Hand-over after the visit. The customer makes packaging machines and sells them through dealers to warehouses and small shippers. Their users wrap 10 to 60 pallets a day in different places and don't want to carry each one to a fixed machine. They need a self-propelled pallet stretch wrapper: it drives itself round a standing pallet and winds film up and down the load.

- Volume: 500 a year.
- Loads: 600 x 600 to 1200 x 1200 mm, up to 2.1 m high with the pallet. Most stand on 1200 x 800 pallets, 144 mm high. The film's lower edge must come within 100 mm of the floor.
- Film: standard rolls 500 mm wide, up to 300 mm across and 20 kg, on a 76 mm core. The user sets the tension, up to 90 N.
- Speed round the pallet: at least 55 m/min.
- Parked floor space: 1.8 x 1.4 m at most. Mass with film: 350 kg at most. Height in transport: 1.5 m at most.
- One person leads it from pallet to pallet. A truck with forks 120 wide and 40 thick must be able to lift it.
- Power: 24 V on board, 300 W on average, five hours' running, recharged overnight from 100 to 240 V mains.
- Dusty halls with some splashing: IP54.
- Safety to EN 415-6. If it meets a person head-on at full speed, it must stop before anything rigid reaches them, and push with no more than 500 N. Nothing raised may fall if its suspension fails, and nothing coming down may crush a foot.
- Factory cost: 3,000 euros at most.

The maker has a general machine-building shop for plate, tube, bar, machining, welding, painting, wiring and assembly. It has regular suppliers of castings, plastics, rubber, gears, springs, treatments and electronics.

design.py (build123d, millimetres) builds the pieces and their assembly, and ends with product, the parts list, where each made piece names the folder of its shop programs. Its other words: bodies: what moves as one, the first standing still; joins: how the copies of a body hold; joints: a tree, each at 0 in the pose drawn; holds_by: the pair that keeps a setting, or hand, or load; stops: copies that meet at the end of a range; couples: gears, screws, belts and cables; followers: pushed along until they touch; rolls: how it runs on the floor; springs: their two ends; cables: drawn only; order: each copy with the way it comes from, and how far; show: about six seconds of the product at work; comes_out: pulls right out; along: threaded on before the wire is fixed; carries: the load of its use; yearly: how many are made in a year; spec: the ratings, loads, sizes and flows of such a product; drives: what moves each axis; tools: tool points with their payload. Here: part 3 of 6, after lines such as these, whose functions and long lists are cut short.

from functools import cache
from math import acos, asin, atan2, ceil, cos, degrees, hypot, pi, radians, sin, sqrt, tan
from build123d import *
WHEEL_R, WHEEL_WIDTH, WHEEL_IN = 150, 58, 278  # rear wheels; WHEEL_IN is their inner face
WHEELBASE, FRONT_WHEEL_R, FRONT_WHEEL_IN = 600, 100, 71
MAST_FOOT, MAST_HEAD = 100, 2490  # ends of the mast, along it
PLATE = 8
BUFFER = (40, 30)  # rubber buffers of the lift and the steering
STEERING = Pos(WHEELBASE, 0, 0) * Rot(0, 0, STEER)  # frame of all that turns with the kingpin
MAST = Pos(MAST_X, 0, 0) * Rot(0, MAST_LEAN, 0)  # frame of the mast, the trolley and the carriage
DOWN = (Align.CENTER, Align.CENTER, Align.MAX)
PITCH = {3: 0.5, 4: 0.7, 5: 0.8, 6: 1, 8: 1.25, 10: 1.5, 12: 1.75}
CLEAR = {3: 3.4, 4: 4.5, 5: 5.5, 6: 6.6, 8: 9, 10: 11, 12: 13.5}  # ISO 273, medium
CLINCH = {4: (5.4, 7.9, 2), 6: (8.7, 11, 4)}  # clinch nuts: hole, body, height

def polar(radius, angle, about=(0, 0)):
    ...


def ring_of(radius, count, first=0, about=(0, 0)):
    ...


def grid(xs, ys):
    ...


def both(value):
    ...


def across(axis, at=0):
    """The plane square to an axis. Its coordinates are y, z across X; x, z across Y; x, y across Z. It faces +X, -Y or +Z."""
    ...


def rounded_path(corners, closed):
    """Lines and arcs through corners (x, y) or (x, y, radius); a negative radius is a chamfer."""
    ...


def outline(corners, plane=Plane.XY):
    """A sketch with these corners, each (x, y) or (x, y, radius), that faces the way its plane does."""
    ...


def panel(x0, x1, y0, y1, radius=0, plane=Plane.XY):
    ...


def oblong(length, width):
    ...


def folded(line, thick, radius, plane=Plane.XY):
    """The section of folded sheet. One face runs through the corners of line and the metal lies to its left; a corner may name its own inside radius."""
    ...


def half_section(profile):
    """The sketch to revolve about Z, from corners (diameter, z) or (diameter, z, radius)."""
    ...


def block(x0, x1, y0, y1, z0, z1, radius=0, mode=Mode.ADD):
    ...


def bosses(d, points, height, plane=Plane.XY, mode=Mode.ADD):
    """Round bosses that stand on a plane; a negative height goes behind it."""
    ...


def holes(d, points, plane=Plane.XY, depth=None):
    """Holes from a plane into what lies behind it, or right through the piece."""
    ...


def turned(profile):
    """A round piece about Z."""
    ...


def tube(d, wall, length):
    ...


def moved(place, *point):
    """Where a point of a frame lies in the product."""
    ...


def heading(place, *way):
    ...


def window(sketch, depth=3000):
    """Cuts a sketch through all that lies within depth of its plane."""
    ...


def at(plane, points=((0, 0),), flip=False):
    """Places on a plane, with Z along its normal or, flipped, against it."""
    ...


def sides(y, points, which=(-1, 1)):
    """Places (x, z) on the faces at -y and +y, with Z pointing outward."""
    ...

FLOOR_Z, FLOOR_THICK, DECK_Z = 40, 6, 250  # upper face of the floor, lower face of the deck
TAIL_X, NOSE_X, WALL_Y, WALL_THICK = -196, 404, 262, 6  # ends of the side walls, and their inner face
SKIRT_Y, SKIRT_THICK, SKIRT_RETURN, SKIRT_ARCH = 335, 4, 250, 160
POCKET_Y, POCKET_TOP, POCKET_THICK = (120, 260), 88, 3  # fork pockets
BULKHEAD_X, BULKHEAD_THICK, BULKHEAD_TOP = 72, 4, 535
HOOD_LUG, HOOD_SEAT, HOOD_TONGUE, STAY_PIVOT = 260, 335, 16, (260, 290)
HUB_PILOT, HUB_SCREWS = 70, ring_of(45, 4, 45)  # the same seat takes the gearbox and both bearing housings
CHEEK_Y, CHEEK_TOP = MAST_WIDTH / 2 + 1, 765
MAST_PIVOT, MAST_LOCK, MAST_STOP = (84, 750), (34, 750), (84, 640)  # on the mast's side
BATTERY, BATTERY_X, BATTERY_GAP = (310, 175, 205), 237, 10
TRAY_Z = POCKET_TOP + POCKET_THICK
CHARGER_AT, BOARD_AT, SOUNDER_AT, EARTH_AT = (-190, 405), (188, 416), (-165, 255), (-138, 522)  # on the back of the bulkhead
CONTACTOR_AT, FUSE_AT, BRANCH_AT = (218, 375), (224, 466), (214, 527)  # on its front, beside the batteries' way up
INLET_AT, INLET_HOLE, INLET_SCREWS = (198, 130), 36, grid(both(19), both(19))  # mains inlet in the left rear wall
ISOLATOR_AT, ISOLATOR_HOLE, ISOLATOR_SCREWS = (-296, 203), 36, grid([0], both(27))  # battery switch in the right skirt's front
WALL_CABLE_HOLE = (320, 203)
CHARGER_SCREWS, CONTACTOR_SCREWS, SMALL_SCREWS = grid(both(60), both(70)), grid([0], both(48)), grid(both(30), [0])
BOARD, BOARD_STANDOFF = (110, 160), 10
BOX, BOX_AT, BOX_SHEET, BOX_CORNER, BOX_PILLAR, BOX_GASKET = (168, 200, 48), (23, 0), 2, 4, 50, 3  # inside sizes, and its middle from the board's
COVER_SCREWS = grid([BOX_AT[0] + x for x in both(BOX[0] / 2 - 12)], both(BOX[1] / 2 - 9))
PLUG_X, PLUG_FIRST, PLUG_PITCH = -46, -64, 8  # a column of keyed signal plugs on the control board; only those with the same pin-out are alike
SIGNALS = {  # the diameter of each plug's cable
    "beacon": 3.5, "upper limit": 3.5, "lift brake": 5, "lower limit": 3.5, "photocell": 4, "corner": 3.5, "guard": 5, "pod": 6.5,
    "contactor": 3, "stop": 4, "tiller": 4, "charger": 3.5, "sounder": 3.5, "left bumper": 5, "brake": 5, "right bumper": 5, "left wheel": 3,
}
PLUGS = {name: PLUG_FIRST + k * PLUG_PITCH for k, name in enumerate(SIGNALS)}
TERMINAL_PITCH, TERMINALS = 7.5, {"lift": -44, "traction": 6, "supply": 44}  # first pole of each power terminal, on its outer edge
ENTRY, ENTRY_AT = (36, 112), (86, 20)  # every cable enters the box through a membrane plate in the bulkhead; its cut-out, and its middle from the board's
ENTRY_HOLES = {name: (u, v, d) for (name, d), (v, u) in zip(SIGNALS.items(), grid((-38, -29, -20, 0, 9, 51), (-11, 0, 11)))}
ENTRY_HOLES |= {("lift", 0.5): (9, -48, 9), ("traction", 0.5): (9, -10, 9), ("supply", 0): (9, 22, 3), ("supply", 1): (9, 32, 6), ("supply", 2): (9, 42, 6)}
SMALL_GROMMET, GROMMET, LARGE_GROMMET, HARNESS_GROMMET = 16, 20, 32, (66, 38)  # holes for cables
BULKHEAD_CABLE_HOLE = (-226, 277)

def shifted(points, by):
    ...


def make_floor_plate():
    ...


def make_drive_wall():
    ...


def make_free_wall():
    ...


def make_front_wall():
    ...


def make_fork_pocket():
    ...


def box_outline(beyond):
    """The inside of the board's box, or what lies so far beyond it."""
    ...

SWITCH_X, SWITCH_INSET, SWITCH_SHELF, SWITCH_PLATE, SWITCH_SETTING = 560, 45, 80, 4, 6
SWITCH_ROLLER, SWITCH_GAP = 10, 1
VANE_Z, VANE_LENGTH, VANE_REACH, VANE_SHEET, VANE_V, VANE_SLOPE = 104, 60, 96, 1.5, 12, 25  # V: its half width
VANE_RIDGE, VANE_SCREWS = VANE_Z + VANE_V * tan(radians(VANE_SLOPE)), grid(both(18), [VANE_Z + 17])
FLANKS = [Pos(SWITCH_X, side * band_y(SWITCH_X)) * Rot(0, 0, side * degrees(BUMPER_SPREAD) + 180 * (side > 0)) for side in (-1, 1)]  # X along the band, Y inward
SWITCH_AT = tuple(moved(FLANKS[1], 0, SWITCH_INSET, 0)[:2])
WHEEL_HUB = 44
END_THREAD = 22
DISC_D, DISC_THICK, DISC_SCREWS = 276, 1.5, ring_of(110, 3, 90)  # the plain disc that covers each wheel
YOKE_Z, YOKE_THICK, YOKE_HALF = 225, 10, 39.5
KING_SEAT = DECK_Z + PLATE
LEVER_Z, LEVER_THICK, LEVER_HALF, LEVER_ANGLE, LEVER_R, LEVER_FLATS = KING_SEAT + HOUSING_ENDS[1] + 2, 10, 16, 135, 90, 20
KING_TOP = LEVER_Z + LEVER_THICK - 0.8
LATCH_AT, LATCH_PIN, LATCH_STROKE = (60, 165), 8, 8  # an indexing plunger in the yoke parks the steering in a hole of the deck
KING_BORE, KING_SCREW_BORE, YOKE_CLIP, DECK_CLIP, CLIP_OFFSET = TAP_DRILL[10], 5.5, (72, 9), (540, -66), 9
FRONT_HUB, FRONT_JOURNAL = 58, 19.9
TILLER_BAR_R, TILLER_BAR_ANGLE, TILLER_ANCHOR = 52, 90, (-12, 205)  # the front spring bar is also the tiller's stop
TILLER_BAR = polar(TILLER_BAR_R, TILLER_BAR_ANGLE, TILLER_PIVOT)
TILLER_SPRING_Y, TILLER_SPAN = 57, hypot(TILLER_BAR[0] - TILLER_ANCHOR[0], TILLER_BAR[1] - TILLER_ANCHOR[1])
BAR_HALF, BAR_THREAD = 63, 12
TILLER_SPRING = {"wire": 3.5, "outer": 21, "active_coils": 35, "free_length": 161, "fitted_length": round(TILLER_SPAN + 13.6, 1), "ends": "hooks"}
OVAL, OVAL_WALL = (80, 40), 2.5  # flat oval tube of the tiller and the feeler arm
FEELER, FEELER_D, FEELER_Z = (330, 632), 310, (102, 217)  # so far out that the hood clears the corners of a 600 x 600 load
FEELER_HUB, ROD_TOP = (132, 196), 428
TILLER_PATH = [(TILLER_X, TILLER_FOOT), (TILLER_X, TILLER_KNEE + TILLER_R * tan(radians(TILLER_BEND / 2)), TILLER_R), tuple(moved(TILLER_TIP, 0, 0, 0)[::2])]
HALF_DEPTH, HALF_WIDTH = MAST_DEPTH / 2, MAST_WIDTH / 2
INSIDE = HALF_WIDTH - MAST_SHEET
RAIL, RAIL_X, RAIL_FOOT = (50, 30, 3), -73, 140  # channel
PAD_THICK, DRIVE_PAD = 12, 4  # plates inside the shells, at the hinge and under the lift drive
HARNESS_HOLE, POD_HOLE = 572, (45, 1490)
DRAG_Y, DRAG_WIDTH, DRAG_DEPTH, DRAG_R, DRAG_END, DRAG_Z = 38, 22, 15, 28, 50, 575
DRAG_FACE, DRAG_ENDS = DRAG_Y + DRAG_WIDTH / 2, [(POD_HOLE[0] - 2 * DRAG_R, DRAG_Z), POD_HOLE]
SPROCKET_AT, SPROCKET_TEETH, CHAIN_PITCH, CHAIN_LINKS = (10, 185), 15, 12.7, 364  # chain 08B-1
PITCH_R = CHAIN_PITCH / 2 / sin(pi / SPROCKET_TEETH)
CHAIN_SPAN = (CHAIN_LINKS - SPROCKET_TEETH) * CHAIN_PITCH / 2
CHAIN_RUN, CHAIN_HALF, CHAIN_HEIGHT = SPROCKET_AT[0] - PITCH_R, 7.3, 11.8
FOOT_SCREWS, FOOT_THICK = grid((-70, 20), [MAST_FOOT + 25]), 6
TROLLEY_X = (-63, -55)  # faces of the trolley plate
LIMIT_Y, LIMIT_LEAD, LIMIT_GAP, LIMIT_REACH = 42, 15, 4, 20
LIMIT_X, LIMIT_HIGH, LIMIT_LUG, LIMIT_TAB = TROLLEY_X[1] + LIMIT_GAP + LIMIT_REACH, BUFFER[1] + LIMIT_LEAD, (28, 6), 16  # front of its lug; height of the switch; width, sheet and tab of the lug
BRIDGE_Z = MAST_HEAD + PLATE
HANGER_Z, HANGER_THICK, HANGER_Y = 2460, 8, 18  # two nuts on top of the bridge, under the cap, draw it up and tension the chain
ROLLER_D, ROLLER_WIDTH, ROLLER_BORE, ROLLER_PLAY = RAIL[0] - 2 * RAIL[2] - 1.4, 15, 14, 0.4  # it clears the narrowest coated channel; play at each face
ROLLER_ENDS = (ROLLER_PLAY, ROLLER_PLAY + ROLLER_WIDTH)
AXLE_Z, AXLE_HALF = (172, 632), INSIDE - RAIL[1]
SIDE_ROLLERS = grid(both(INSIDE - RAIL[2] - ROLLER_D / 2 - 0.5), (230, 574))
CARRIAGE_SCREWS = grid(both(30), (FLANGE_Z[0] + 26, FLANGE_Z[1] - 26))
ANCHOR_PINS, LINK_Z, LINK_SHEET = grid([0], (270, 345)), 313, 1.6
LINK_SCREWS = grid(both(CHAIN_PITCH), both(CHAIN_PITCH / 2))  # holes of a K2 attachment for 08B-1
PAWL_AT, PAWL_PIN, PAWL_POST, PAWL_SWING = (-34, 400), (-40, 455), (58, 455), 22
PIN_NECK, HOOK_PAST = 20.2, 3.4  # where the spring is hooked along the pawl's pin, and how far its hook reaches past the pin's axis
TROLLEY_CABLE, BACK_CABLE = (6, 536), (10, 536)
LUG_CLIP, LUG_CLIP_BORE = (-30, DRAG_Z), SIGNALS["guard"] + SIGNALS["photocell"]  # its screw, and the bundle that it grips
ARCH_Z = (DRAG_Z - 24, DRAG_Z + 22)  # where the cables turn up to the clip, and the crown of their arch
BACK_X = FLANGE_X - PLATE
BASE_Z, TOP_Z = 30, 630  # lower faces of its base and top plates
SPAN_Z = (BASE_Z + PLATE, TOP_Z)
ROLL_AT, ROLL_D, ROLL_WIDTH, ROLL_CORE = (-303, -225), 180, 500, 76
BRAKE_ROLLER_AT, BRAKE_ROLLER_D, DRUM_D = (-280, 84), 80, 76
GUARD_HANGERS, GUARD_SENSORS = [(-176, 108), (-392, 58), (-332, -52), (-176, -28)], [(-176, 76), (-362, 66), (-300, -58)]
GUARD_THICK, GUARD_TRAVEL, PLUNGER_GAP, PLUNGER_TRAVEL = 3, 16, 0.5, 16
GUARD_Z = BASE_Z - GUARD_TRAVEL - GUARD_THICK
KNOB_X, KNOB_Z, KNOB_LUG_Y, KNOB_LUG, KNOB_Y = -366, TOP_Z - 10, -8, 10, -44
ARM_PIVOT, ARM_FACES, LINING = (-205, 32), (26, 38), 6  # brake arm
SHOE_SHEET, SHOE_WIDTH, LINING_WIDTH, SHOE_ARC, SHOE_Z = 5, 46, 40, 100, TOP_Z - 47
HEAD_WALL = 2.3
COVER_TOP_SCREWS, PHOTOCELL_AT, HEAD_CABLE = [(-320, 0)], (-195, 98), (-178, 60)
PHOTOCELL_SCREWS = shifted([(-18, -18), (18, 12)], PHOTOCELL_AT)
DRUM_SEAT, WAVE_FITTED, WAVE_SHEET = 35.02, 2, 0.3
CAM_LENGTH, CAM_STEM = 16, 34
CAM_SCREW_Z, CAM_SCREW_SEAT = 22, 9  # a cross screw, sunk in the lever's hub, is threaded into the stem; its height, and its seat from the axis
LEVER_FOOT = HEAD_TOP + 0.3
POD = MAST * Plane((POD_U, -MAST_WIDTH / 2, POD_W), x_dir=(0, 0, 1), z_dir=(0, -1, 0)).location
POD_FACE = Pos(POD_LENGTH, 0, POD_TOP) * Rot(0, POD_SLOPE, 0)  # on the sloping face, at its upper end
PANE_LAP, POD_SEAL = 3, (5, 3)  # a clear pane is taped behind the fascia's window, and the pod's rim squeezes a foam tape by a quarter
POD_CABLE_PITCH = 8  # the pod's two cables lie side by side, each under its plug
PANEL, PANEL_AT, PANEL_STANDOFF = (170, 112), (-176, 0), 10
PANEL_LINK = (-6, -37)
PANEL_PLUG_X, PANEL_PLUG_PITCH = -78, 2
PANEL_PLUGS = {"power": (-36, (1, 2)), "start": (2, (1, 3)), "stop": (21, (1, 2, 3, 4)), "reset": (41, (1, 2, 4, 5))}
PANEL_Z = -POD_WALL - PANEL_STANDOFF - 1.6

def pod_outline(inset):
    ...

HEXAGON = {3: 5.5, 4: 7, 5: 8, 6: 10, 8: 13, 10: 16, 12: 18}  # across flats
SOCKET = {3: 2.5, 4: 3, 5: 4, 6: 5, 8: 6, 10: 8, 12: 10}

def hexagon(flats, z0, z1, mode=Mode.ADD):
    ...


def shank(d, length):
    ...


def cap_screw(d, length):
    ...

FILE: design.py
@cache
def button_screw(d, length):
    head, high, key = {3: (5.7, 1.65, 2), 4: (7.6, 2.2, 2.5), 5: (9.5, 2.75, 3), 6: (10.5, 3.3, 4), 8: (14, 4.4, 5)}[d]
    with BuildPart() as screw:
        revolve(half_section([*shank(d, length), (d, 0), (head, 0), (head, high, 0.8 * high), (0, high)]), Axis.Z)
        hexagon(key, 0.35 * high, high, Mode.SUBTRACT)
    return screw.part


@cache
def countersunk_screw(d, length):
    with BuildPart() as screw:
        revolve(half_section([*shank(d, length), (d, -0.62 * d), (2.24 * d, 0), (0, 0)]), Axis.Z)
        hexagon(SOCKET[d] - 1, -0.4 * d, 0, Mode.SUBTRACT)
    return screw.part


@cache
def hex_bolt(d, length):
    with BuildPart() as bolt:
        revolve(half_section([*shank(d, length), (d, 0), (0, 0)]), Axis.Z)
        hexagon(HEXAGON[d], 0, {6: 4, 8: 5.3, 10: 6.4, 12: 7.5}[d])
    return bolt.part


@cache
def hex_nut(d, locking=False):
    high = {6: 5.2, 8: 6.8, 10: 8.4, 12: 10.8}[d]
    with BuildPart() as nut:
        hexagon(HEXAGON[d], 0, high)
        if locking:
            bosses(0.92 * HEXAGON[d], [(0, 0)], high + 0.3 * d)
        holes(d, [(0, 0)])
    return nut.part


def clinch_nut(d):
    hole, body, high = CLINCH[d]
    return turned([(d, -0.9), (hole, -0.9), (hole, 0), (body, 0), (body, high), (d, high)])


def necked_pin():
    return turned([(0, 0), (8, 0, -0.5), (8, PIN_NECK - 0.8), (5.6, PIN_NECK - 0.8), (5.6, PIN_NECK + 0.8), (8, PIN_NECK + 0.8), (8, 25, -0.8), (0, 25)])


def threaded_rod(d, length):
    return turned([*shank(d, length), (d, 0, -0.07 * d), (0, 0)])


def set_screw(d, length):
    with BuildPart() as screw:
        Cylinder(d / 2, length, align=DOWN)
        hexagon(d / 2, -0.4 * length, 0, Mode.SUBTRACT)
    return screw.part


def standoff(d, length, stud=0):
    with BuildPart() as piece:
        hexagon(HEXAGON[d], 0, length)
        if stud:
            bosses(d, [(0, 0)], -stud)
        holes(d, [(0, 0)], across("Z", length), 8 if stud else length)
    return piece.part


def parallel_key(width, height, length):
    with BuildPart() as key:
        extrude(panel(*both(width / 2), 0, length, width / 2, Plane.YZ), height)
    return key.part


BEARINGS = {6205: (25, 52, 15, 33.6), 6202: (15, 35, 11, 21.4)}  # bore, outside, width, inner ring


@cache
def inner_ring(size):
    bore, _, width, ring = BEARINGS[size]
    return tube(ring, (ring - bore) / 2, width)


@cache
def outer_ring(size):
    _, outside, width, ring = BEARINGS[size]
    return turned([(ring + 0.1, 0.3), (outside - 8, 0.3), (outside - 8, 0), (outside, 0, -0.3), (outside, width, -0.3), (outside - 8, width), (outside - 8, width - 0.3), (ring + 0.1, width - 0.3)])


def wave_washer():
    low, high = -0.1, WAVE_FITTED + 0.1 - WAVE_SHEET
    with BuildPart() as washer:
        extrude(folded([(-18, low), (-13, low), (-3, high), (3, high), (13, low), (18, low)], WAVE_SHEET, 10, across("Y", 18)), 36)
        add(Pos(0, 0, -1) * tube(34.4, 2.6, 5), mode=Mode.INTERSECT)
    return washer.part


def eye_bolt(length, ring=45):
    with BuildPart() as bolt:
        revolve(half_section([*shank(10, length), (10, 0), (25, 0), (20, 6), (0, 6)]), Axis.Z)
        with Locations(Pos(0, 0, ring / 2) * Rot(90, 0, 0)):
            Torus(ring / 2 - 5, 5)
    return bolt.part


def spring_eye():
    """Swing bolt DIN 444 M10, with the middle of its eye at the origin."""
    with BuildPart() as bolt:
        bosses(10, [(0, 0)], -75)
        bosses(20, [(0, 0)], 12, across("X", -6))
        holes(10, [(0, 0)], Plane.YZ)
    return bolt.part


def rubber_buffer():
    return turned([(0, -8), (8, -8), (8, 0), (BUFFER[0], 0), (BUFFER[0], BUFFER[1], 4), (0, BUFFER[1])])


def box_gasket():
    with BuildPart() as gasket:
        extrude(box_outline(BOX_SHEET + 3), -BOX_GASKET)
        window(box_outline(-3))
    return gasket.part


def pod_seal():
    with BuildPart() as seal:
        extrude(pod_outline(-2), POD_SEAL[1])
        window(pod_outline(POD_SEAL[0] - 2))
    return seal.part


def oval_plug():
    with BuildPart() as plug:
        extrude(panel(*both(OVAL[1] / 2), *both(OVAL[0] / 2), OVAL[1] / 2), 14)
        fillet(plug.edges().group_by(Axis.Z)[-1], 12)
        extrude(panel(*both(OVAL[1] / 2 - OVAL_WALL), *both(OVAL[0] / 2 - OVAL_WALL), OVAL[1] / 2 - OVAL_WALL), -14)
    return plug.part


def grommet(length, width=None):
    """Its flange stands on z = 0, and its body is a little larger than the hole."""
    size = lambda more: oblong(length + more, (width or length) + more)
    with BuildPart() as sleeve:
        extrude(size(4), 1.5)
        extrude(size(0.4), -10)
        window(size(-2))
    return sleeve.part


def cable_entry():
    """Its flange lies under z = 0, and its body snaps into the cut-out. Each membrane is pierced by its cable, and grips it."""
    wide, long = ENTRY
    with BuildPart() as entry:
        block(*both(wide / 2 + 3), *both(long / 2 + 3), -3, 0, 6)
        block(*both(wide / 2 + 0.2), *both(long / 2 + 0.2), 0, BULKHEAD_THICK + 2, 3.2)
        for u, v, d in ENTRY_HOLES.values():
            holes(d, [(u, v)])
    return entry.part


def pod_grommet():
    with BuildPart() as sleeve:
        add(grommet(LARGE_GROMMET))
        bosses(LARGE_GROMMET, [(0, 0)], 1.5)
        for name, aside in (("pod", 0), ("stop", POD_CABLE_PITCH)):
            holes(SIGNALS[name], [(aside, 0)])
    return sleeve.part


def clip_eye(bore):
    """How far the middle of a clip's eye lies beside its screw, and above its seat."""
    return CLIP_OFFSET + (bore - 4) / 2, bore / 2 + 2.2


def cable_clip(bore=4):
    """Its screw stands at the origin, and the cable runs along X."""
    eye = clip_eye(bore)
    with BuildPart() as clip:
        block(-4.5, 4.5, -4.5, eye[0], 0, 1.2)
        bosses(bore + 4, [eye], 9, across("X", -4.5))
        holes(bore, [eye], Plane.YZ)
        holes(CLEAR[4], [(0, 0)])
    return clip.part


def hollow_screw():
    with BuildPart() as screw:
        add(cap_screw(10, 20))
        holes(KING_SCREW_BORE, [(0, 0)])
    return screw.part


def rod_knob():
    return turned([(0, -14), (10, -14), (10, 0), (16, 0), (16, 8), (26, 22, 8), (22, 34, 6), (0, 34)])


# ---------------------------------------------------------------- Wheels
def tyre(outside, inside, z0, z1, edge):
    return turned([(inside, z0), (outside, z0, edge), (outside, z1, edge), (inside, z1)])


def rear_wheel_centre():
    with BuildPart() as centre:
        revolve(half_section([(25, 0), (56, 0), (56, 24), (236, 24), (236, 0), (250, 0), (250, WHEEL_WIDTH), (236, WHEEL_WIDTH), (236, 32), (56, 32), (56, WHEEL_HUB), (25, WHEEL_HUB)]), Axis.Z)
        bosses(18, DISC_SCREWS, WHEEL_WIDTH - 30, across("Z", 30))
        holes(5, DISC_SCREWS, across("Z", WHEEL_WIDTH), 14)
        block(0, 15.8, -4, 4, 0, WHEEL_HUB, mode=Mode.SUBTRACT)
    return centre.part


def front_wheel_centre():
    half = [(20, 0), (44, 0), (48, 10), (70, 10), (76, 20), (102, 20), (106, 13), (114, 13), (118, 20), (138, 20), (144, 4), (156, 4)]
    return turned([*half, *[(d, FRONT_HUB - z) for d, z in half[::-1]]])


def feeler_tyre():
    low, high = FEELER_Z
    grooves = [p for z in (low + 40, (low + high) / 2, high - 40) for p in ((FEELER_D, z - 2), (FEELER_D - 6, z - 2), (FEELER_D - 6, z + 2), (FEELER_D, z + 2))]
    return turned([(150, low + 14), (190, low, 30), (FEELER_D, low, 36), *grooves, (FEELER_D, high, 36), (190, high, 30), (150, high - 14)])


def feeler_rim():
    low, high = FEELER_Z[0] + 14, FEELER_Z[1] - 14
    with BuildPart() as rim:
        revolve(half_section([(20, FEELER_HUB[0]), (46, FEELER_HUB[0]), (46, 156), (130, 156), (130, low - 9), (166, low - 9), (166, low - 6), (150, low), (150, high), (166, high + 6), (166, high + 9), (130, high + 9), (130, 163), (46, 163), (46, FEELER_HUB[1]), (20, FEELER_HUB[1])]), Axis.Z)
        with Locations((0, 0, sum(FEELER_HUB) / 2)):
            with PolarLocations(44, 12):
                Box(46, 4, FEELER_HUB[1] - FEELER_HUB[0] - 8)
    return rim.part


# ---------------------------------------------------------------- Drives
def worm_case(size, centres, width, screws, motor):
    """Worm gearbox with its motor. The output runs along Z, the mounting face is z = 0, and the motor points along +Y from x = -centres."""
    with BuildPart() as case:
        block(-centres - 0.62 * size, size, -size, size, -width, -6, 10)
        bosses(1.85 * size, [(0, 0)], -6)
        for d, start, length in motor:
            bosses(d, [(-centres, -width / 2 - 3)], -length, across("Y", start))
        block(-centres - 20, 20 - centres, size + 40, size + 90, -width - 10, -width / 2, 4)  # terminal box
        holes(8, screws, depth=16)
    return case.part


def traction_gearmotor():
    with BuildPart() as unit:
        add(worm_case(60, 50, 82, HUB_SCREWS, [(56, 58, 24), (82, 80, 8), (78, 88, 165), (80, 253, 42), (46, 295, 22)]))  # neck, flange, motor, brake, encoder
        bosses(HUB_PILOT, [(0, 0)], 6)
        holes(35.1, [(0, 0)], across("Z", 6), 78)
    return unit.part


def lift_gearmotor():
    with BuildPart() as unit:
        add(worm_case(50, 40, 78, ring_of(37.5, 4, 45), [(46, 48, 20), (76, 66, 160), (72, 226, 36), (46, 262, 22)]))  # neck, motor, brake, encoder
        holes(25.1, [(0, 0)], across("Z", -20), 70)
    return unit.part


def keyed_shaft(profile, key, start):
    with BuildPart() as shaft:
        revolve(half_section(profile), Axis.Z)
        add(Pos(*start) * parallel_key(*key), mode=Mode.SUBTRACT)
    return shaft.part


WHEEL_KEY, WHEEL_KEY_AT = (8, 7, 32), (8.5, 0, WHEEL_IN - WALL_Y + 6)
LIFT_KEY, LIFT_KEY_AT = (6, 6, 22), (6.5, 0, 0)


def traction_shaft():
    collar, end = WHEEL_IN - WALL_Y, WHEEL_IN - WALL_Y + WHEEL_HUB - 0.5
    with BuildPart() as shaft:
        add(keyed_shaft([(0, -71.9), (35, -71.9), (35, collar), (25, collar), (25, end, -1), (0, end)], WHEEL_KEY, WHEEL_KEY_AT))
        holes(10, [(0, 0)], across("Z", end), END_THREAD)
    return shaft.part


def lift_shaft():
    return keyed_shaft([(0, -5), (20, -5, -1), (20, 24.4), (25, 24.4), (25, INSIDE - DRIVE_PAD - 20.1), (0, INSIDE - DRIVE_PAD - 20.1)], LIFT_KEY, LIFT_KEY_AT)


def sprocket_teeth():
    """08B-1, with a gap toward -X."""
    revolve(half_section([(0, -3.6), (55, -3.6), (66, -2), (66, 2), (55, 3.6), (0, 3.6)]), Axis.Z)
    with BuildSketch(Plane.XY.offset(-4)) as gaps:
        with PolarLocations(PITCH_R, SPROCKET_TEETH, start_angle=180):
            Circle(4.45)
            Polygon((-2.2, -3.87), (4, -7.3), (4, 7.3), (-2.2, 3.87), align=None)
    extrude(gaps.sketch, 8, mode=Mode.SUBTRACT)


def drive_sprocket():
    with BuildPart() as sprocket:
        sprocket_teeth()
        bosses(45, [(0, 0)], 24.4)
        holes(20, [(0, 0)])
        block(0, 12.8, -3, 3, -5, 25, mode=Mode.SUBTRACT)
        holes(6, [(0, 15)], across("X", 23), 12)
    return sprocket.part


def idler_sprocket():
    with BuildPart() as sprocket:
        sprocket_teeth()
        bosses(40, [(0, 0)], 12, across("Z", -6))
        holes(26.1, [(0, 0)])
    return sprocket.part


def idler_bearing():
    return turned([(12.2, -HANGER_Y), (22, -HANGER_Y), (22, -8), (30, -8), (30, -6.05), (26, -6.05), (26, 6.05), (30, 6.05), (30, 8), (22, 8), (22, HANGER_Y), (12.2, HANGER_Y)])


def lift_chain():
    ends, run = (SPROCKET_TEETH + 1) // 4, (CHAIN_LINKS - SPROCKET_TEETH + 1) // 2
    turn = 360 / SPROCKET_TEETH
    rollers = [polar(PITCH_R, way + k * turn, (x, 0)) for way, x in ((180, 0), (0, CHAIN_SPAN)) for k in range(1 - ends, ends)]
    rollers += grid([(k + 0.25) * CHAIN_PITCH for k in range(run)], both(PITCH_R))
    with BuildSketch(Pos(CHAIN_SPAN / 2, 0)) as plates:
        SlotCenterToCenter(CHAIN_SPAN, 2 * PITCH_R + CHAIN_HEIGHT)
        SlotCenterToCenter(CHAIN_SPAN, 2 * PITCH_R - CHAIN_HEIGHT, mode=Mode.SUBTRACT)
    faces, roller = [], Solid.make_cylinder(4.25, 7.8, across("Z", -3.9))
    for side, rim in zip((-1, 1), roller.edges().filter_by(GeomType.CIRCLE).sort_by(Axis.Z)):
        *rest, inside = extrude(Pos(0, 0, side * 3.9) * plates.sketch, side * (CHAIN_HALF - 3.9)).faces().sort_by(Axis.Z, reverse=side > 0)
        faces += [*rest, Face(inside.outer_wire(), [*inside.inner_wires(), *[Wire([Pos(*p) * rim]) for p in rollers]])]
    return Solid(Shell([*faces, *[Pos(*p) * roller.faces().filter_by(GeomType.CYLINDER)[0] for p in rollers]]))


def attachment_link():
    """One of the two winged plates of the chain's connecting link, which travels with the carriage."""
    with BuildPart() as link:
        block(CHAIN_HALF + 0.1, 18.2, -11.6, 11.6, 0, LINK_SHEET)
        block(CHAIN_HALF + 0.1, CHAIN_HALF + 0.1 + LINK_SHEET, -11.6, 11.6, 0, 8.9 + CHAIN_HEIGHT / 2)
        holes(CLEAR[4], LINK_SCREWS[2:])
    return link.part


def energy_chain_end():
    with BuildPart() as end:
        block(*both(DRAG_DEPTH / 2), -20, 8, 0, 3, 3)
        block(*both(DRAG_DEPTH / 2), -DRAG_END, -14, 0, DRAG_WIDTH)
        block(-5.2, 5.2, -DRAG_END, -14, 3, DRAG_WIDTH - 3, mode=Mode.SUBTRACT)
        holes(CLEAR[6], [(0, 0)])
    return end.part


def latch_body():
    """M16 x 1.5, with its lock nut under z = 0."""
    top = DECK_Z - YOKE_Z - 2
    with BuildPart() as body:
        revolve(half_section([(16, -22), (16, top, -0.5), (8.1, top), (8.1, LATCH_STROKE - 8), (11.1, LATCH_STROKE - 8), (11.1, -14), (8.1, -14), (8.1, -22)]), Axis.Z)
        extrude(outline(ring_of(24 / sqrt(3), 6)) - Face(Wire.make_circle(7.5)), -8)
    return body.part


def latch_pin():
    top, knob = DECK_Z - YOKE_Z - 2, -22 - LATCH_STROKE
    return turned([(0, top), (LATCH_PIN, top, -1), (LATCH_PIN, -8), (11, -8), (11, -14), (LATCH_PIN, -14), (LATCH_PIN, knob), (18, knob), (18, knob - 8), (31, knob - 12, 2), (31, knob - 20, 3), (0, knob - 20)])


# ---------------------------------------------------------------- Electrics and controls
def battery():
    length, width, height = BATTERY
    with BuildPart() as cell:
        block(*both(length / 2), *both(width / 2), 0, height, 8)
        bosses(17, grid(both(125), [0]), 18, across("Z", height))  # terminals
        bosses(26, grid(range(-90, 91, 36), [0]), 7, across("Z", height))  # vent caps
    return cell.part


def charger():
    with BuildPart() as unit:
        block(-68, 68, -95, 95, 0, 2, 5)
        block(-50, 50, -95, 95, 0, 52, 4)
        for x in range(-40, 41, 10):
            block(x - 1.5, x + 1.5, -85, 85, 52, 60)
        holes(CLEAR[4], CHARGER_SCREWS)
    return unit.part


def mains_inlet():
    with BuildPart() as inlet:
        block(-25, 25, -25, 25, 0, 4, 5)
        revolve(half_section([(0, -32), (INLET_HOLE - 1, -32), (INLET_HOLE - 1, 0), (38, 0), (38, 16), (42, 16), (42, 21, 2), (0, 21)]), Axis.Z)  # with its lid shut
        holes(CLEAR[4], INLET_SCREWS)
    return inlet.part


def contactor():
    with BuildPart() as unit:
        block(-17, 17, -56, 56, 0, 2, 4)
        block(-17, 17, -38, 38, 0, 42, 4)
        bosses(6, grid([0], both(20)), 14, across("Z", 42))
        holes(CLEAR[4], CONTACTOR_SCREWS)
    return unit.part


def eared(body):
    """A small unit on a base with two ears."""
    with BuildPart() as unit:
        block(-37, 37, -9, 9, 0, 2, 8)
        add(body)
        holes(CLEAR[4], SMALL_SCREWS)
    return unit.part


def fuse_holder():
    return eared(extrude(panel(-22, 22, -14, 14, 4), 28))


def isolator():
    with BuildPart() as switch:
        block(-19, 19, -34, 34, 0, 4, 12)
        revolve(half_section([(0, -36), (ISOLATOR_HOLE - 1, -36), (ISOLATOR_HOLE - 1, 0), (24, 0), (24, 12, 2), (10, 12), (10, 8), (14, 8), (14, 4), (0, 4)]), Axis.Z)
        bosses(6, grid([0], both(10)), -12, across("Z", -36))  # studs
        holes(CLEAR[4], ISOLATOR_SCREWS)
    return switch.part


def isolator_lever():
    with BuildPart() as lever:
        revolve(half_section([(0, 4), (14, 4), (14, 8), (10, 8), (10, 26), (0, 26)]), Axis.Z)
        extrude(panel(-4, 58, -4, 4, 3.5, across("Z", 20)), 6)
    return lever.part

def sounder():
    return eared(turned([(0, 0), (44, 0), (44, 24, 3), (10, 24), (10, 18), (0, 18)]))


def bumper_switch():
    """M12 x 1, with its lock nut under z = 0 and its roller in the vane's V."""
    centre = VANE_RIDGE - SWITCH_ROLLER / 2 / cos(radians(VANE_SLOPE)) - SWITCH_GAP - SWITCH_SHELF + SWITCH_PLATE
    with BuildPart() as switch:
        block(-22, 22, -8, 8, -30, -6, 2)
        bosses(12, [(0, 0)], 22, across("Z", -6))
        hexagon(17, -4, 0)
        bosses(7, [(0, 0)], centre)
        bosses(SWITCH_ROLLER, [(0, centre)], 4, across("X", -2))
    return switch.part


def proximity_switch(reach):
    """M12 x 1, with its lock nut on z = 0 and its face at -reach."""
    with BuildPart() as switch:
        revolve(half_section([(0, -reach), (12, -reach, -0.5), (12, 12), (7, 12), (7, 18), (0, 18)]), Axis.Z)
        hexagon(17, 0, 4)
    return switch.part


def sensor_nut():
    with BuildPart() as nut:
        hexagon(17, -4, 0)
        holes(12, [(0, 0)])
    return nut.part


def plunger_switch():
    """M12 x 1, with its lock nut on z = 0."""
    with BuildPart() as switch:
        revolve(half_section([(7.1, -PLATE), (12, -PLATE, -0.5), (12, 4), (18, 4), (18, 44, -2), (0, 44), (0, 6 + PLUNGER_TRAVEL), (10.1, 6 + PLUNGER_TRAVEL), (10.1, 2), (7.1, 2)]), Axis.Z)
        extrude(outline(ring_of(17 / sqrt(3), 6)) - Face(Wire.make_circle(5.5)), 4)
    return switch.part


def switch_plunger():
    tip = PLUNGER_GAP - PLATE - GUARD_TRAVEL
    return turned([(0, tip), (7, tip, 1.5), (7, 2), (10, 2), (10, 6), (0, 6)])


def ring_lug():
    with BuildPart() as lug:
        block(-14, 4, -4, 4, 0, 0.8, 3.9)
        block(-14, -7, -2.2, 2.2, 0, 4)
        holes(4.3, [(0, 0)])
    return lug.part


def photocell():
    with BuildPart() as cell:
        block(-25, 25, -25, 25, 0, 17, 3)
        bosses(12, grid(both(10), [8.5]), -1.5, across("Y", 25))
        holes(4.3, shifted(PHOTOCELL_SCREWS, (-PHOTOCELL_AT[0], -PHOTOCELL_AT[1])))
    return cell.part


def beacon_base():
    return turned([(0, -16), (22, -16), (22, 0), (60, 0), (60, 10, 2), (0, 10)])


def beacon_lens():
    return turned([(0, 10), (56, 10), (50, 58, 24), (0, 58)])


def panel_nut(thick):
    return turned([(22, -thick), (29, -thick), (29, -thick - 6), (22, -thick - 6)])


def button_body(collar=0):
    """collar: the diameter of a ring round the bezel."""
    with BuildPart() as body:
        revolve(half_section([(0, -42), (22, -42), (22, 0), (29.5, 0), (29.5, 9, 2), (23, 9), (23, 4), (0, 4)]), Axis.Z)
        if collar:
            bosses(collar, [(0, 0)], 1.5)
    return body.part


def button_cap():
    return turned([(0, 4), (22.5, 4), (22.5, 10, 1.5), (0, 10)])


def stop_head():
    return turned([(0, 4), (22.5, 4), (22.5, 20), (40, 20, 1), (40, 39, 9), (0, 39)])


def tiller_button():
    return turned([(0, -24), (16, -24), (16, 0), (19, 0), (19, 2.5, 1), (13, 2.5), (13, 4, 1), (0, 4)])


def display():
    with BuildPart() as module:
        block(-27, 27, -37, 37, 0, PANEL_STANDOFF - 0.5, 1)
    return module.part


def dial_encoder():
    with BuildPart() as encoder:
        block(-6, 6, -6, 6, 0, 6.5)
        bosses(7, [(0, 0)], 11.5)
        bosses(6, [(0, 0)], 21)
    return encoder.part


def jog_dial():
    with BuildPart() as dial:
        revolve(half_section([(6, 0), (80, 0), (78, 10, 4), (44, 12), (44, 10.5), (0, 10.5), (0, 7.6), (6, 7.6)]), Axis.Z)
        with Locations((31, 0, 17)):
            Sphere(8.5, mode=Mode.SUBTRACT)
    return dial.part


def star_knob():
    with BuildPart() as knob:
        revolve(half_section([(0, -60), (10, -60, -0.7), (10, 0), (20, 0), (20, 8), (58, 11, 3), (58, 28, 6), (0, 28)]), Axis.Z)
        holes(16, ring_of(33, 7))
    return knob.part


def selector_lever():
    with BuildPart() as lever:
        revolve(half_section([(12, 0), (28, 0), (24, 30, 4), (0, 30), (0, CAM_STEM - PLATE - HEAD_WALL), (12, CAM_STEM - PLATE - HEAD_WALL)]), Axis.Z)
        extrude(outline([(-8, 29), (-8, 24.5), (-80, 33, 3), (-80, 41, 3)], across("X", -8)), 16)
        seat = at(across("X", -CAM_SCREW_SEAT), [(0, TOP_Z + CAM_SCREW_Z - LEVER_FOOT)], True)[0]
        holes(CLEAR[4], [(0, 0)], Plane(seat), CAM_SCREW_SEAT)
        bosses(8, [(0, 0)], 10, Plane(seat), Mode.SUBTRACT)
    return lever.part


def brake_lining():
    with BuildPart() as lining:
        add(tube(DRUM_D + 2 * LINING, LINING, LINING_WIDTH))
        extrude(outline([(0, 0), *[polar(90, turn - 90) for turn in both(SHOE_ARC / 2)]]), LINING_WIDTH, mode=Mode.INTERSECT)
    return lining.part


def film():
    return turned([(ROLL_CORE + 12, 0), (ROLL_D, 0, 6), (ROLL_D, ROLL_WIDTH, 10), (ROLL_CORE + 12, ROLL_WIDTH)])


# ---------------------------------------------------------------- Places
def on(frame, points, z=0, flip=False):
    return [frame * p for p in at(across("Z", z), points, flip)]


def behind(point):
    """On the back of the bulkhead."""
    return at(across("X", BULKHEAD_X), [point], True)[0]


def before(point):
    """On the front of the bulkhead."""
    return at(across("X", BULKHEAD_X + BULKHEAD_THICK), [point])[0]


def tiller_spring_place(y):
    way = Vector(TILLER_BAR[0] - TILLER_ANCHOR[0], 0, TILLER_BAR[1] - TILLER_ANCHOR[1])
    return Plane((TILLER_ANCHOR[0], y, TILLER_ANCHOR[1]), x_dir=(way.Z, 0, -way.X), z_dir=way).offset((TILLER_SPAN - TILLER_SPRING["fitted_length"]) / 2).location


DRIVE, FREE_HUB = (at(across("Y", y), [(0, WHEEL_R)])[0] for y in both(WALL_Y))
REAR_WHEELS = sides(WHEEL_IN, [(0, WHEEL_R)])
KING_HUB, LEVER = Pos(WHEELBASE, 0, KING_SEAT), STEERING * Rot(0, 0, LEVER_ANGLE)
FRONT_WHEELS = [STEERING * p for p in sides(FRONT_WHEEL_IN, [(0, FRONT_WHEEL_R)])]
FEELER_AXIS = STEERING * Pos(*FEELER)
BAR_ENDS = [STEERING * p for p in sides(BAR_HALF, [TILLER_ANCHOR, TILLER_BAR])]
BULKHEAD_UNITS = [(behind(CHARGER_AT), CHARGER_SCREWS, 2), (behind(SOUNDER_AT), SMALL_SCREWS, 2), (behind(BOARD_AT), COVER_SCREWS, BOX_PILLAR + BOX_SHEET), (behind(EARTH_AT), [(0, 0)], 0.8), (before(CONTACTOR_AT), CONTACTOR_SCREWS, 2), *[(before(p), SMALL_SCREWS, 2) for p in (FUSE_AT, BRANCH_AT)]]
INLET = at(across("X", TAIL_X), [INLET_AT], True)[0]
ISOLATOR = at(across("X", NOSE_X + SKIRT_THICK), [ISOLATOR_AT])[0]
LATCH = STEERING * Pos(*LATCH_AT, YOKE_Z)
CLIPS = [*on(STEERING, [YOKE_CLIP], YOKE_Z, True), Pos(*DECK_CLIP, KING_SEAT)]
LUG_CLIP_SEAT = MAST * at(across("Y", DRAG_FACE), [LUG_CLIP])[0] * Rot(0, 0, 90)
VANE_FACES = [p for flank in FLANKS for p in at(Plane(flank * Rot(90, 0, 0)), VANE_SCREWS)]
LOCK_BOLTS = [MAST * p for p in sides(CHEEK_Y + PLATE, [MAST_LOCK])]
LIFT = MAST * Plane((SPROCKET_AT[0], INSIDE - DRIVE_PAD, SPROCKET_AT[1]), x_dir=(-1, 0, 0), z_dir=(0, 1, 0)).location
FACE = POD * POD_FACE
LIMIT_LUGS = [MAST * at(across("X", LIMIT_X), [p])[0] * Rot(0, 0, turn) for p, turn in (((-LIMIT_Y, MAST_FOOT + FOOT_THICK), 0), ((LIMIT_Y, BRIDGE_Z), 180))]
LIMITS = [p * Pos(0, LIMIT_HIGH) for p in LIMIT_LUGS]
ROLLERS = [MAST * p for p in (*sides(AXLE_HALF, grid([RAIL_X], AXLE_Z)), *at(across("X", TROLLEY_X[0]), SIDE_ROLLERS, True))]
PAWL = MAST * at(across("X", TROLLEY_X[1]), [PAWL_AT])[0]
ANCHOR_BUSHES = [MAST * p for p in at(across("X", TROLLEY_X[1]), ANCHOR_PINS)]
ANCHOR_FACE = MAST * at(across("X", TROLLEY_X[1] + ROLLER_ENDS[1]), [(0, LINK_Z)])[0]
CATCH_LINE = MAST * Plane((TROLLEY_X[1] + ROLLER_PLAY + PIN_NECK, PAWL_PIN[0] - HOOK_PAST, PAWL_PIN[1]), x_dir=(0, 0, -1), z_dir=(0, 1, 0)).location
CARRIAGE_SEATS = [MAST * p for p in at(across("X", BACK_X), CARRIAGE_SCREWS, True)]
ROLLER_AXIS, ROLL_AXIS = MAST * Pos(*BRAKE_ROLLER_AT), MAST * Pos(*ROLL_AT)
BRAKE_PIVOT = on(MAST, [ARM_PIVOT], TOP_Z, True)[0]
GUARD_BUSHES = on(MAST, GUARD_HANGERS, GUARD_Z + GUARD_THICK)
GUARD_SWITCHES = on(MAST, GUARD_SENSORS, SPAN_Z[0])
GUARD_WAYS = [(0, 80, 0), (-100, 0, 0), (-150, 0, 0), (0, -120, 0)]  # from each hanger out of the carriage
DRAG_PLACES = [MAST * p for p in at(across("Y", DRAG_FACE), DRAG_ENDS)]
STAY = sides(WALL_Y + WALL_THICK, [STAY_PIVOT], [1])[0]
KNOB_AXIS = MAST * at(Plane.XZ, [(KNOB_X, KNOB_Z)])[0]


# ---------------------------------------------------------------- Words of the product
S235, S355, C45, FREE_CUTTING = "mild steel S235", "structural steel S355", "steel C45", "free-cutting steel 11SMnPb30"
GALVANISED, ACETAL = "galvanised steel DX51D", "acetal (POM)"
BLUE, ZINC = "#1d3470 paint", "zinc steel"
TRACTION = "worm gear motor 24 V 300 W, 25 N m at 84 rpm, 40:1, shaft 25, with spring brake 3 N m, encoder and suppression"
LIFT_DRIVE = "self-locking worm gear motor 24 V 120 W, 22 N m at 24 rpm, 100:1, shaft 20, with spring brake 1 N m, encoder and suppression"
REAR_WHEEL, FRONT_WHEEL = "solid rubber drive wheel 300 x 58, bore 25, keyway 8, 400 kg", "solid rubber wheel 200 x 50, bore 20, roller bearing, 205 kg"
FEELER_WHEEL, IDLER = "foam-filled wheel 310 x 115, bore 20, roller bearing", "idler sprocket 08B-1, 15 teeth, with sealed ball bearing, bore 12"
BEACON, FILM = "flashing LED beacon, amber, 24 V 2 W, for a 22 mm hole", "stretch film roll 500 mm, 23 um, on a 76 mm core"
POWER_BUTTON, PLUNGER_SWITCH = "push button 22 mm, flush, latching, 1 NO, 24 V 3 A", "limit switch M12x1 with overtravel plunger, 2 NC with positive opening, 24 V 3 A, opens at 1 mm of its 16 mm travel, with lock nut"
INDEX_PLUNGER = "indexing plunger M16x1.5 with rest position and lock nut, pin 8, stroke 8"
RUBBER_BUFFER = "rubber buffer 40 x 30 with stud M8x8"
BATTERY_SWITCH = "battery isolator switch IP65, 100 A 32 V, with lever"
PUSH_BUTTON, EMERGENCY_STOP = "push button 22 mm, flush, 2 NO, 24 V 3 A", "emergency stop mushroom button, 40 mm head, for a 22 mm hole, latching, 2 NC, 24 V 3 A"
X, Y, Z = [1, 0, 0], [0, 1, 0], [0, 0, 1]
MAST_FORE, MAST_UP = heading(MAST, *X), heading(MAST, *Z)
STEER_FORE, STEER_LEFT, FACE_OUT = heading(STEERING, *X), heading(STEERING, *Y), heading(FACE, *Z)


def made(folder, material, finish, **more):
    return {"folder": folder, "material": material, "finish": finish, **more}


def bought(name, material, finish, grams, **more):
    return {"bought": name, "material": material, "finish": finish, "grams": grams, **more}


def male(d, start, end, pitch=None):
    return [{"male": True, "d": d, "pitch": pitch or PITCH[d], "from": [0, 0, start], "to": [0, 0, end]}]


def female(d, points, start, run, pitch=None):
    return [{"male": False, "d": d, "pitch": pitch or PITCH[d], "from": [*p, start], "to": [*p, start + run]} for p in points]


def back(way):
    return [-v for v in way]


def every(*names):
    """All copies of the pieces named; a name with a number is that copy."""
    return [copy for name in names for copy in ([name] if name[-1].isdigit() and "-" in name else [f"{name}-{k + 1}" for k in range(COPIES.get(name, 1))])]


def some(name, *numbers):
    return [f"{name}-{k}" for k in numbers]


def joined(how, first, *others):
    return [[every(first)[0], other, how] for other in every(*others)]


def put(copies, way=None, travel=80, **more):
    copies = [copies] if isinstance(copies, str) and copies[0] == "@" else every(copies) if isinstance(copies, str) else copies
    return {"put": copies, **({"from": way, "travel": travel} if way else {}), **more}


def from_both_sides(copies, left=Y, travel=80):
    """The first half of the copies comes from the right, the second from the left."""
    copies = every(copies) if isinstance(copies, str) else copies
    return [put(copies[: len(copies) // 2], back(left), travel), put(copies[len(copies) // 2 :], left, travel)]


def end_fixing(washer, way, screw=None):
    return [put(f"End washer-{washer}", way, 30), put(f"End screw, thread lock-{screw or washer}", way, 30)]


def group(name, *steps):
    return {"group": name, "steps": list(steps)}


def hinge(name, on_body, moves, place, **more):
    return {"name": name, "type": "hinge", "on": on_body, "moves": moves, "at": moved(place, 0, 0, 0), "axis": heading(place, *Z), **more}


def cable(d, finish, *stretches):
    """Each stretch is a body, a frame and corners in it. The cable runs straight between them, and takes each on the widest arc that has room, up to CABLE_BEND times its size."""
    bodies, points = zip(*[(body, Vector(moved(frame, *p))) for body, frame, *way in stretches for p in way])
    legs = [b - a for a, b in zip(points, points[1:])]
    ways = [leg.normalized() for leg in (legs[0], *legs, legs[-1])]
    turns = [radians(a.get_angle(b)) for a, b in zip(ways, ways[1:])]
    room = [leg.length / max(tan(a / 2) + tan(b / 2), 0.01) for leg, a, b in zip(legs, turns, turns[1:])]
    through = []
    for k, (body, p, turn, a, b) in enumerate(zip(bodies, points, turns, ways, ways[1:])):
        radius, steps, inward = min(CABLE_BEND * d, *room[max(k - 1, 0) : k + 1]), ceil(turn / radians(32)), b - a * cos(turn)
        arc = [(p, a + b)]
        if radius * turn > 2:
            start, inward = p - a * (radius * tan(turn / 2)), inward.normalized()
            arc = [(start + (a * sin(t) + inward * (1 - cos(t))) * radius, a * cos(t) + inward * sin(t)) for t in (turn * n / steps for n in range(steps + 1))]
        for place, way in arc:
            if not through or (place - Vector(through[-1][1])).length > 1:
                through.append([body, list(place), list(way.normalized())])
    return {"d": d, "finish": finish, "through": through}


# ---------------------------------------------------------------- Cable ways
RED, BLACK, GREY, GREEN_YELLOW = "red rubber", "black rubber", "grey rubber", "#9bbf30 rubber"
CABLE_BEND = 8  # where room is short, a cable still bends on three times its size or more
CONTROL, PANEL_BACK = behind(BOARD_AT) * Pos(0, 0, BOARD_STANDOFF + 1.6), FACE * Pos(*PANEL_AT, PANEL_Z)
POLES = {(k, end): (BATTERY_X + end * 125, k * (BATTERY[1] + BATTERY_GAP) / 2, TRAY_Z + BATTERY[2] + 18) for k in (-1, 1) for end in (-1, 1)}
FUSE_IN, FUSE_OUT = (moved(before(FUSE_AT), x, 0, 16) for x in both(22))
CONTACT_OUT, CONTACT_IN = (moved(before(CONTACTOR_AT), 0, y, 56) for y in both(20))
BRANCH_IN, BRANCH_CONTROLS, BRANCH_CHARGER = (moved(before(BRANCH_AT), *p) for p in ((22, 0, 16), (10, 0, 28), (-10, 0, 28)))
ISOLATOR_IN, ISOLATOR_OUT = (moved(ISOLATOR, 0, y, -48) for y in both(10))


def aboard(*points):
    return ("chassis", Pos(), *points)


def in_mast(*points):
    return ("mast", MAST, *points)


def through_entry(name, x, z):
    """Where a cable passes the entry plate, from the board's middle, and its way there: at x in front of the bulkhead from the height z, and square through the plate."""
    u, v = shifted([ENTRY_HOLES[name][:2]], ENTRY_AT)[0]
    _, y, level = moved(CONTROL, u, v, 0)
    return u, v, aboard(*[(x, y, z)] * (z is not None), (x, y, level), (BULKHEAD_X + BULKHEAD_THICK + 3, y, level))


def to_plug(name, x, z=None):
    """Each column of the entry plate crosses the board at a height of its own."""
    (u, v, outside), y = through_entry(name, x, z), PLUGS[name]
    high = 28 + ENTRY_HOLES[name][0] / 3
    return outside, ("chassis", CONTROL, (u, v, -10), (u, v, high), (PLUG_X + 2, y, high), (PLUG_X + 2, y, 7))


def to_terminal(name, pole, x, z=None):
    """The thick motor cables begin their bend in the entry's soft membrane."""
    (u, v, outside), y, d = through_entry((name, pole), x, z), TERMINALS[name] + pole * TERMINAL_PITCH, ENTRY_HOLES[name, pole][2]
    return outside, ("chassis", CONTROL, (u, v, min(19 - 4 * d, -10)), (u, v, 19), (BOARD[0] / 2 - 3, y, 9))


def button_leads(name, button):
    """From the side of a button's body to the poles of its plug. The emergency stop's leads pass between the two buttons above it."""
    (x, y), (first, poles), mouth, level = button, PANEL_PLUGS[name], PANEL_AT[0] + PANEL_PLUG_X - 6, PANEL_Z + 4
    for k, pole in enumerate(poles):
        lane = first - (pole - 1) * PANEL_PLUG_PITCH
        start = [(*polar(11, 75 - 15 * k, button), -36), (x + 22, lane, -36)] if name == "stop" else [(x + sqrt(11**2 - (lane - y) ** 2), lane, -36)]
        yield cable(1.5, (RED, BLACK)[k % 2], ("mast", FACE, *start, (mouth - 16, lane, -36), (mouth - 9, lane, level), (mouth, lane, level)))


def out_of_mast(lane, x=90):
    """Through the front strip, in a loop that lets the mast fold, and across to the board's box."""
    y = 8 * lane
    return in_mast((x, y, HARNESS_HOLE), (140, y, HARNESS_HOLE)), aboard((170 + y, y - 10, 535), (262 + y, 50, 504), (220 + y, 165, 508))


def mast_to_plug(name, lane, x=90):
    return *out_of_mast(lane, x), *to_plug(name, 170 + 8 * lane, 500)


def out_of_pod(aside, lane):
    """From a plug on the panel board's back, straight through the pod's grommet and down the mast's front."""
    x, z = POD_HOLE[0] + aside, POD_HOLE[1]
    return ("mast", PANEL_BACK, (PANEL_LINK[0], PANEL_LINK[1] - aside, -8)), in_mast((x, -HALF_WIDTH - 4, z), (x, -HALF_WIDTH + 6, z), (x, -72, z), (94, lane - 14, 1380), (96, lane, 800))


def through_bulkhead(dy, dz, x):
    """Forward through its grommet, as far as x."""
    y, z = BULKHEAD_CABLE_HOLE[0] + dy, BULKHEAD_CABLE_HOLE[1] + dz
    return aboard((BULKHEAD_X - 6, y, z), (BULKHEAD_X + 6, y, z), (x, y, z))


def from_charger(y, dy, dz, x):
    """Down from the charger's lower end, and through the bulkhead."""
    return aboard((42, y, 310), (42, BULKHEAD_CABLE_HOLE[0] + dy, BULKHEAD_CABLE_HOLE[1] + dz)), through_bulkhead(dy, dz, x)


def to_isolator(dx, dz):
    """Between the right battery and the drive wall, under the deck and through that wall."""
    x, z, y = WALL_CABLE_HOLE[0] + dx, WALL_CABLE_HOLE[1] + dz, -220 - dx
    return aboard((132 + 2 * dx, y, z), (x, y, z), (x, -WALL_Y + 2, z), (x, -WALL_Y - 10, z), (x, ISOLATOR_AT[0], z))


def along_bulkhead(x, z):
    """From right to left along its upper edge, above the height to which a battery is lifted, and out round the fuse holders."""
    return aboard((x + 28, -190, z), (x, -120, z), (x, 120, z), (x + 44, 190, z))


def drag_loop(y):
    """The middle line of the energy chain, from its moving end to its fixed one."""
    (near, low), (far, high) = DRAG_ENDS
    foot = low - DRAG_END - 5 - DRAG_R
    return ("carriage", MAST, (near, y, low - DRAG_END), (near, y, foot), (far, y, foot)), in_mast((far, y, high - 400), (far, y, high - DRAG_END))


def to_the_mast(name, lane):
    """From the carriage's back, through the mast's slot, the trolley, the clip on its lug and the energy chain, and down the mast's front."""
    (near, _), (far, high), y, z = *DRAG_ENDS, DRAG_Y + 2.5 * lane, BACK_CABLE[1] + 2.5 * lane
    (aside, above), knee, crown = clip_eye(LUG_CLIP_BORE), ARCH_Z[0] + 2.5 * lane, ARCH_Z[1] - 2.5 * lane
    x, held = LUG_CLIP[0] - aside + lane * (LUG_CLIP_BORE - SIGNALS[name]) / 2, DRAG_FACE - above
    arch = (x, TROLLEY_CABLE[0] + 2, z), (x, held, knee), (x, held, crown), (near, y, crown)
    start = ("carriage", MAST, (-180, BACK_CABLE[0], z), (BACK_X, BACK_CABLE[0], z), (TROLLEY_X[0] + 2, TROLLEY_CABLE[0] + 2, z), *arch)
    return start, *drag_loop(y), in_mast((far, y, high + 26), (96, y, high + 26), (96, y, 800))


def from_bumper(side):
    x, y = SWITCH_AT
    return aboard(*[(p[0], side * p[1], p[2]) for p in ((x - 22, y + 2, 58), (474, 262, 58), (444, 240, 128), (412, 226, 128), (380, 226, 128), (114, 226, 135))])


def down_the_tiller():
    path = Plane.XZ.offset(-18) * rounded_path(TILLER_PATH, False)
    return ("tiller", STEERING, *[tuple(path @ (k / 8)) for k in range(6, -1, -1)], (198, 18, 182), (170, 18, 160))


def up_the_kingpin():
    """From the loop at the tiller's hinge through the clip under the yoke, up the steering axis, and down to the right of the lever's sweep to the clip on the deck."""
    (near, _), (x, y), low, high = YOKE_CLIP, DECK_CLIP, YOKE_Z - 4.2, KING_SEAT + 4.2
    turning = ("steering", STEERING, (131, 18, 164), (114, 0, low), (near + 6, 0, low), (near - 6, 0, low), (48, 0, low), (32, 0, 186), (0, 0, 186), (0, 0, DECK_Z), (0, 0, KING_TOP), (0, 0, 348))
    return turning, aboard((WHEELBASE, 0, 388), (WHEELBASE - 2, -50, 388), (WHEELBASE - 20, y + CLIP_OFFSET, high), (x + 6, y + CLIP_OFFSET, high), (x - 6, y + CLIP_OFFSET, high), (x - 34, y + CLIP_OFFSET, high))


def copies(piece, places):
    return [place * piece for place in places]


UNSCREWED = round(26 / PITCH[12] * 360)  # degrees that take a lock bolt out
COPIES = {
    "Fork pocket": 2, "Inlet screw": 4, "Mast cheek": 2, "Hinge lug": 2, "Gearbox screw, thread lock": 4, "Rear wheel centre": 2, "Rear tyre": 2, "End washer": 9,
    "End screw, thread lock": 8, "Wheel disc": 2, "Disc screw, thread lock": 6, "Bearing housing": 2, "Housing screw, thread lock": 8, "Bearing 6205 outer ring": 4, "Bearing 6205 inner ring": 4,
    "Bearing spacer": 2, "Steering cheek": 2, "Spring bar": 2, "Spring eye nut": 2, "Front wheel centre": 2, "Front tyre": 2, "Tiller fork": 2, "Pivot bush": 3, "Tiller pivot bolt, thread lock": 2,
    "Tiller spring": 2, "Grip loop": 2, "Crush sleeve": 5, "Tiller bolt": 3, "Tiller nut": 3, "Drive button": 2, "Tube plug": 2, "Arm bolt": 2, "Arm nut": 2, "Bumper screw, thread lock": 4,
    "Bumper nut": 4, "Bracket screw, thread lock": 4, "Bumper switch": 2, "Bumper vane": 2, "Vane screw": 4, "Vane nut": 4, "Battery": 2, "Clamp rod": 2, "Clamp nut": 2, "Board standoff": 4, "Board screw": 4,
    "Unit screw, thread lock": 17, "Isolator screw": 2, "Lashing bolt": 2, "Bar screw, thread lock": 4, "Bar washer": 4, "Hood bracket": 2, "Hood pivot": 2, "Guide rail": 2, "Hinge pad": 2, "Mast bush": 4, "Mast pivot bolt": 4, "Mast lock bolt": 2,
    "Foot screw, thread lock": 4, "Bridge screw": 4, "Lift buffer": 2, "Lift limit switch": 2, "Lift drive screw, thread lock": 4, "Tension screw, thread lock": 2, "Tension nut": 2, "Clinch nut": 14,
    "Pod bracket screw, nylon patch": 4, "Pod screw, nylon patch": 6, "Panel standoff": 4, "Panel screw": 6, "Fascia screw": 2, "Push button body": 2, "Push button cap": 2, "Push button nut": 2,
    "Trolley axle": 2, "Link screw, thread lock": 4, "Guide roller": 8, "Roller bush": 7, "Roller screw, thread lock": 7, "Carriage screw": 4, "Shaft spacer": 2,
    "Bearing 6202 outer ring": 2, "Bearing 6202 inner ring": 2, "Idler shaft": 2, "Idler tube": 2, "Idler bush": 4, "Idler sleeve": 2, "Shaft screw": 3, "Idler screw": 4, "Guard screw": 4,
    "Guard nut": 4, "Guard bush": 4, "Guard switch": 3, "Guard switch plunger": 3, "Grommet": 4, "Small grommet": 3, "Photocell screw": 2, "Hatch screw, thread lock": 4,
    "Eccentric bush": 4, "Eccentric screw, thread lock": 4, "Attachment link": 2, "Energy chain end": 2, "Energy chain screw, thread lock": 2, "Box wall": 2, "Cover pillar": 4, "Limit lug": 2,
    "Cable clip": 2, "Clip screw, thread lock": 3, "Carriage lock washer": 4, "Shoe screw, thread lock": 2,
}

if __name__ == "__main__":
    assembly = Compound(children=[
        # Chassis
        Pos(0, 0, FLOOR_Z - FLOOR_THICK) * make_floor_plate(),  # Floor plate-1
        *copies(make_fork_pocket(), [Pos(TAIL_X, y, FLOOR_Z) for y in both(sum(POCKET_Y) / 2)]),  # Fork pocket
        across("Y", -WALL_Y).location * make_drive_wall(),  # Drive wall-1
        across("Y", WALL_Y + WALL_THICK).location * make_free_wall(),  # Free wall-1
        across("X", NOSE_X - WALL_THICK).location * make_front_wall(),  # Front wall-1
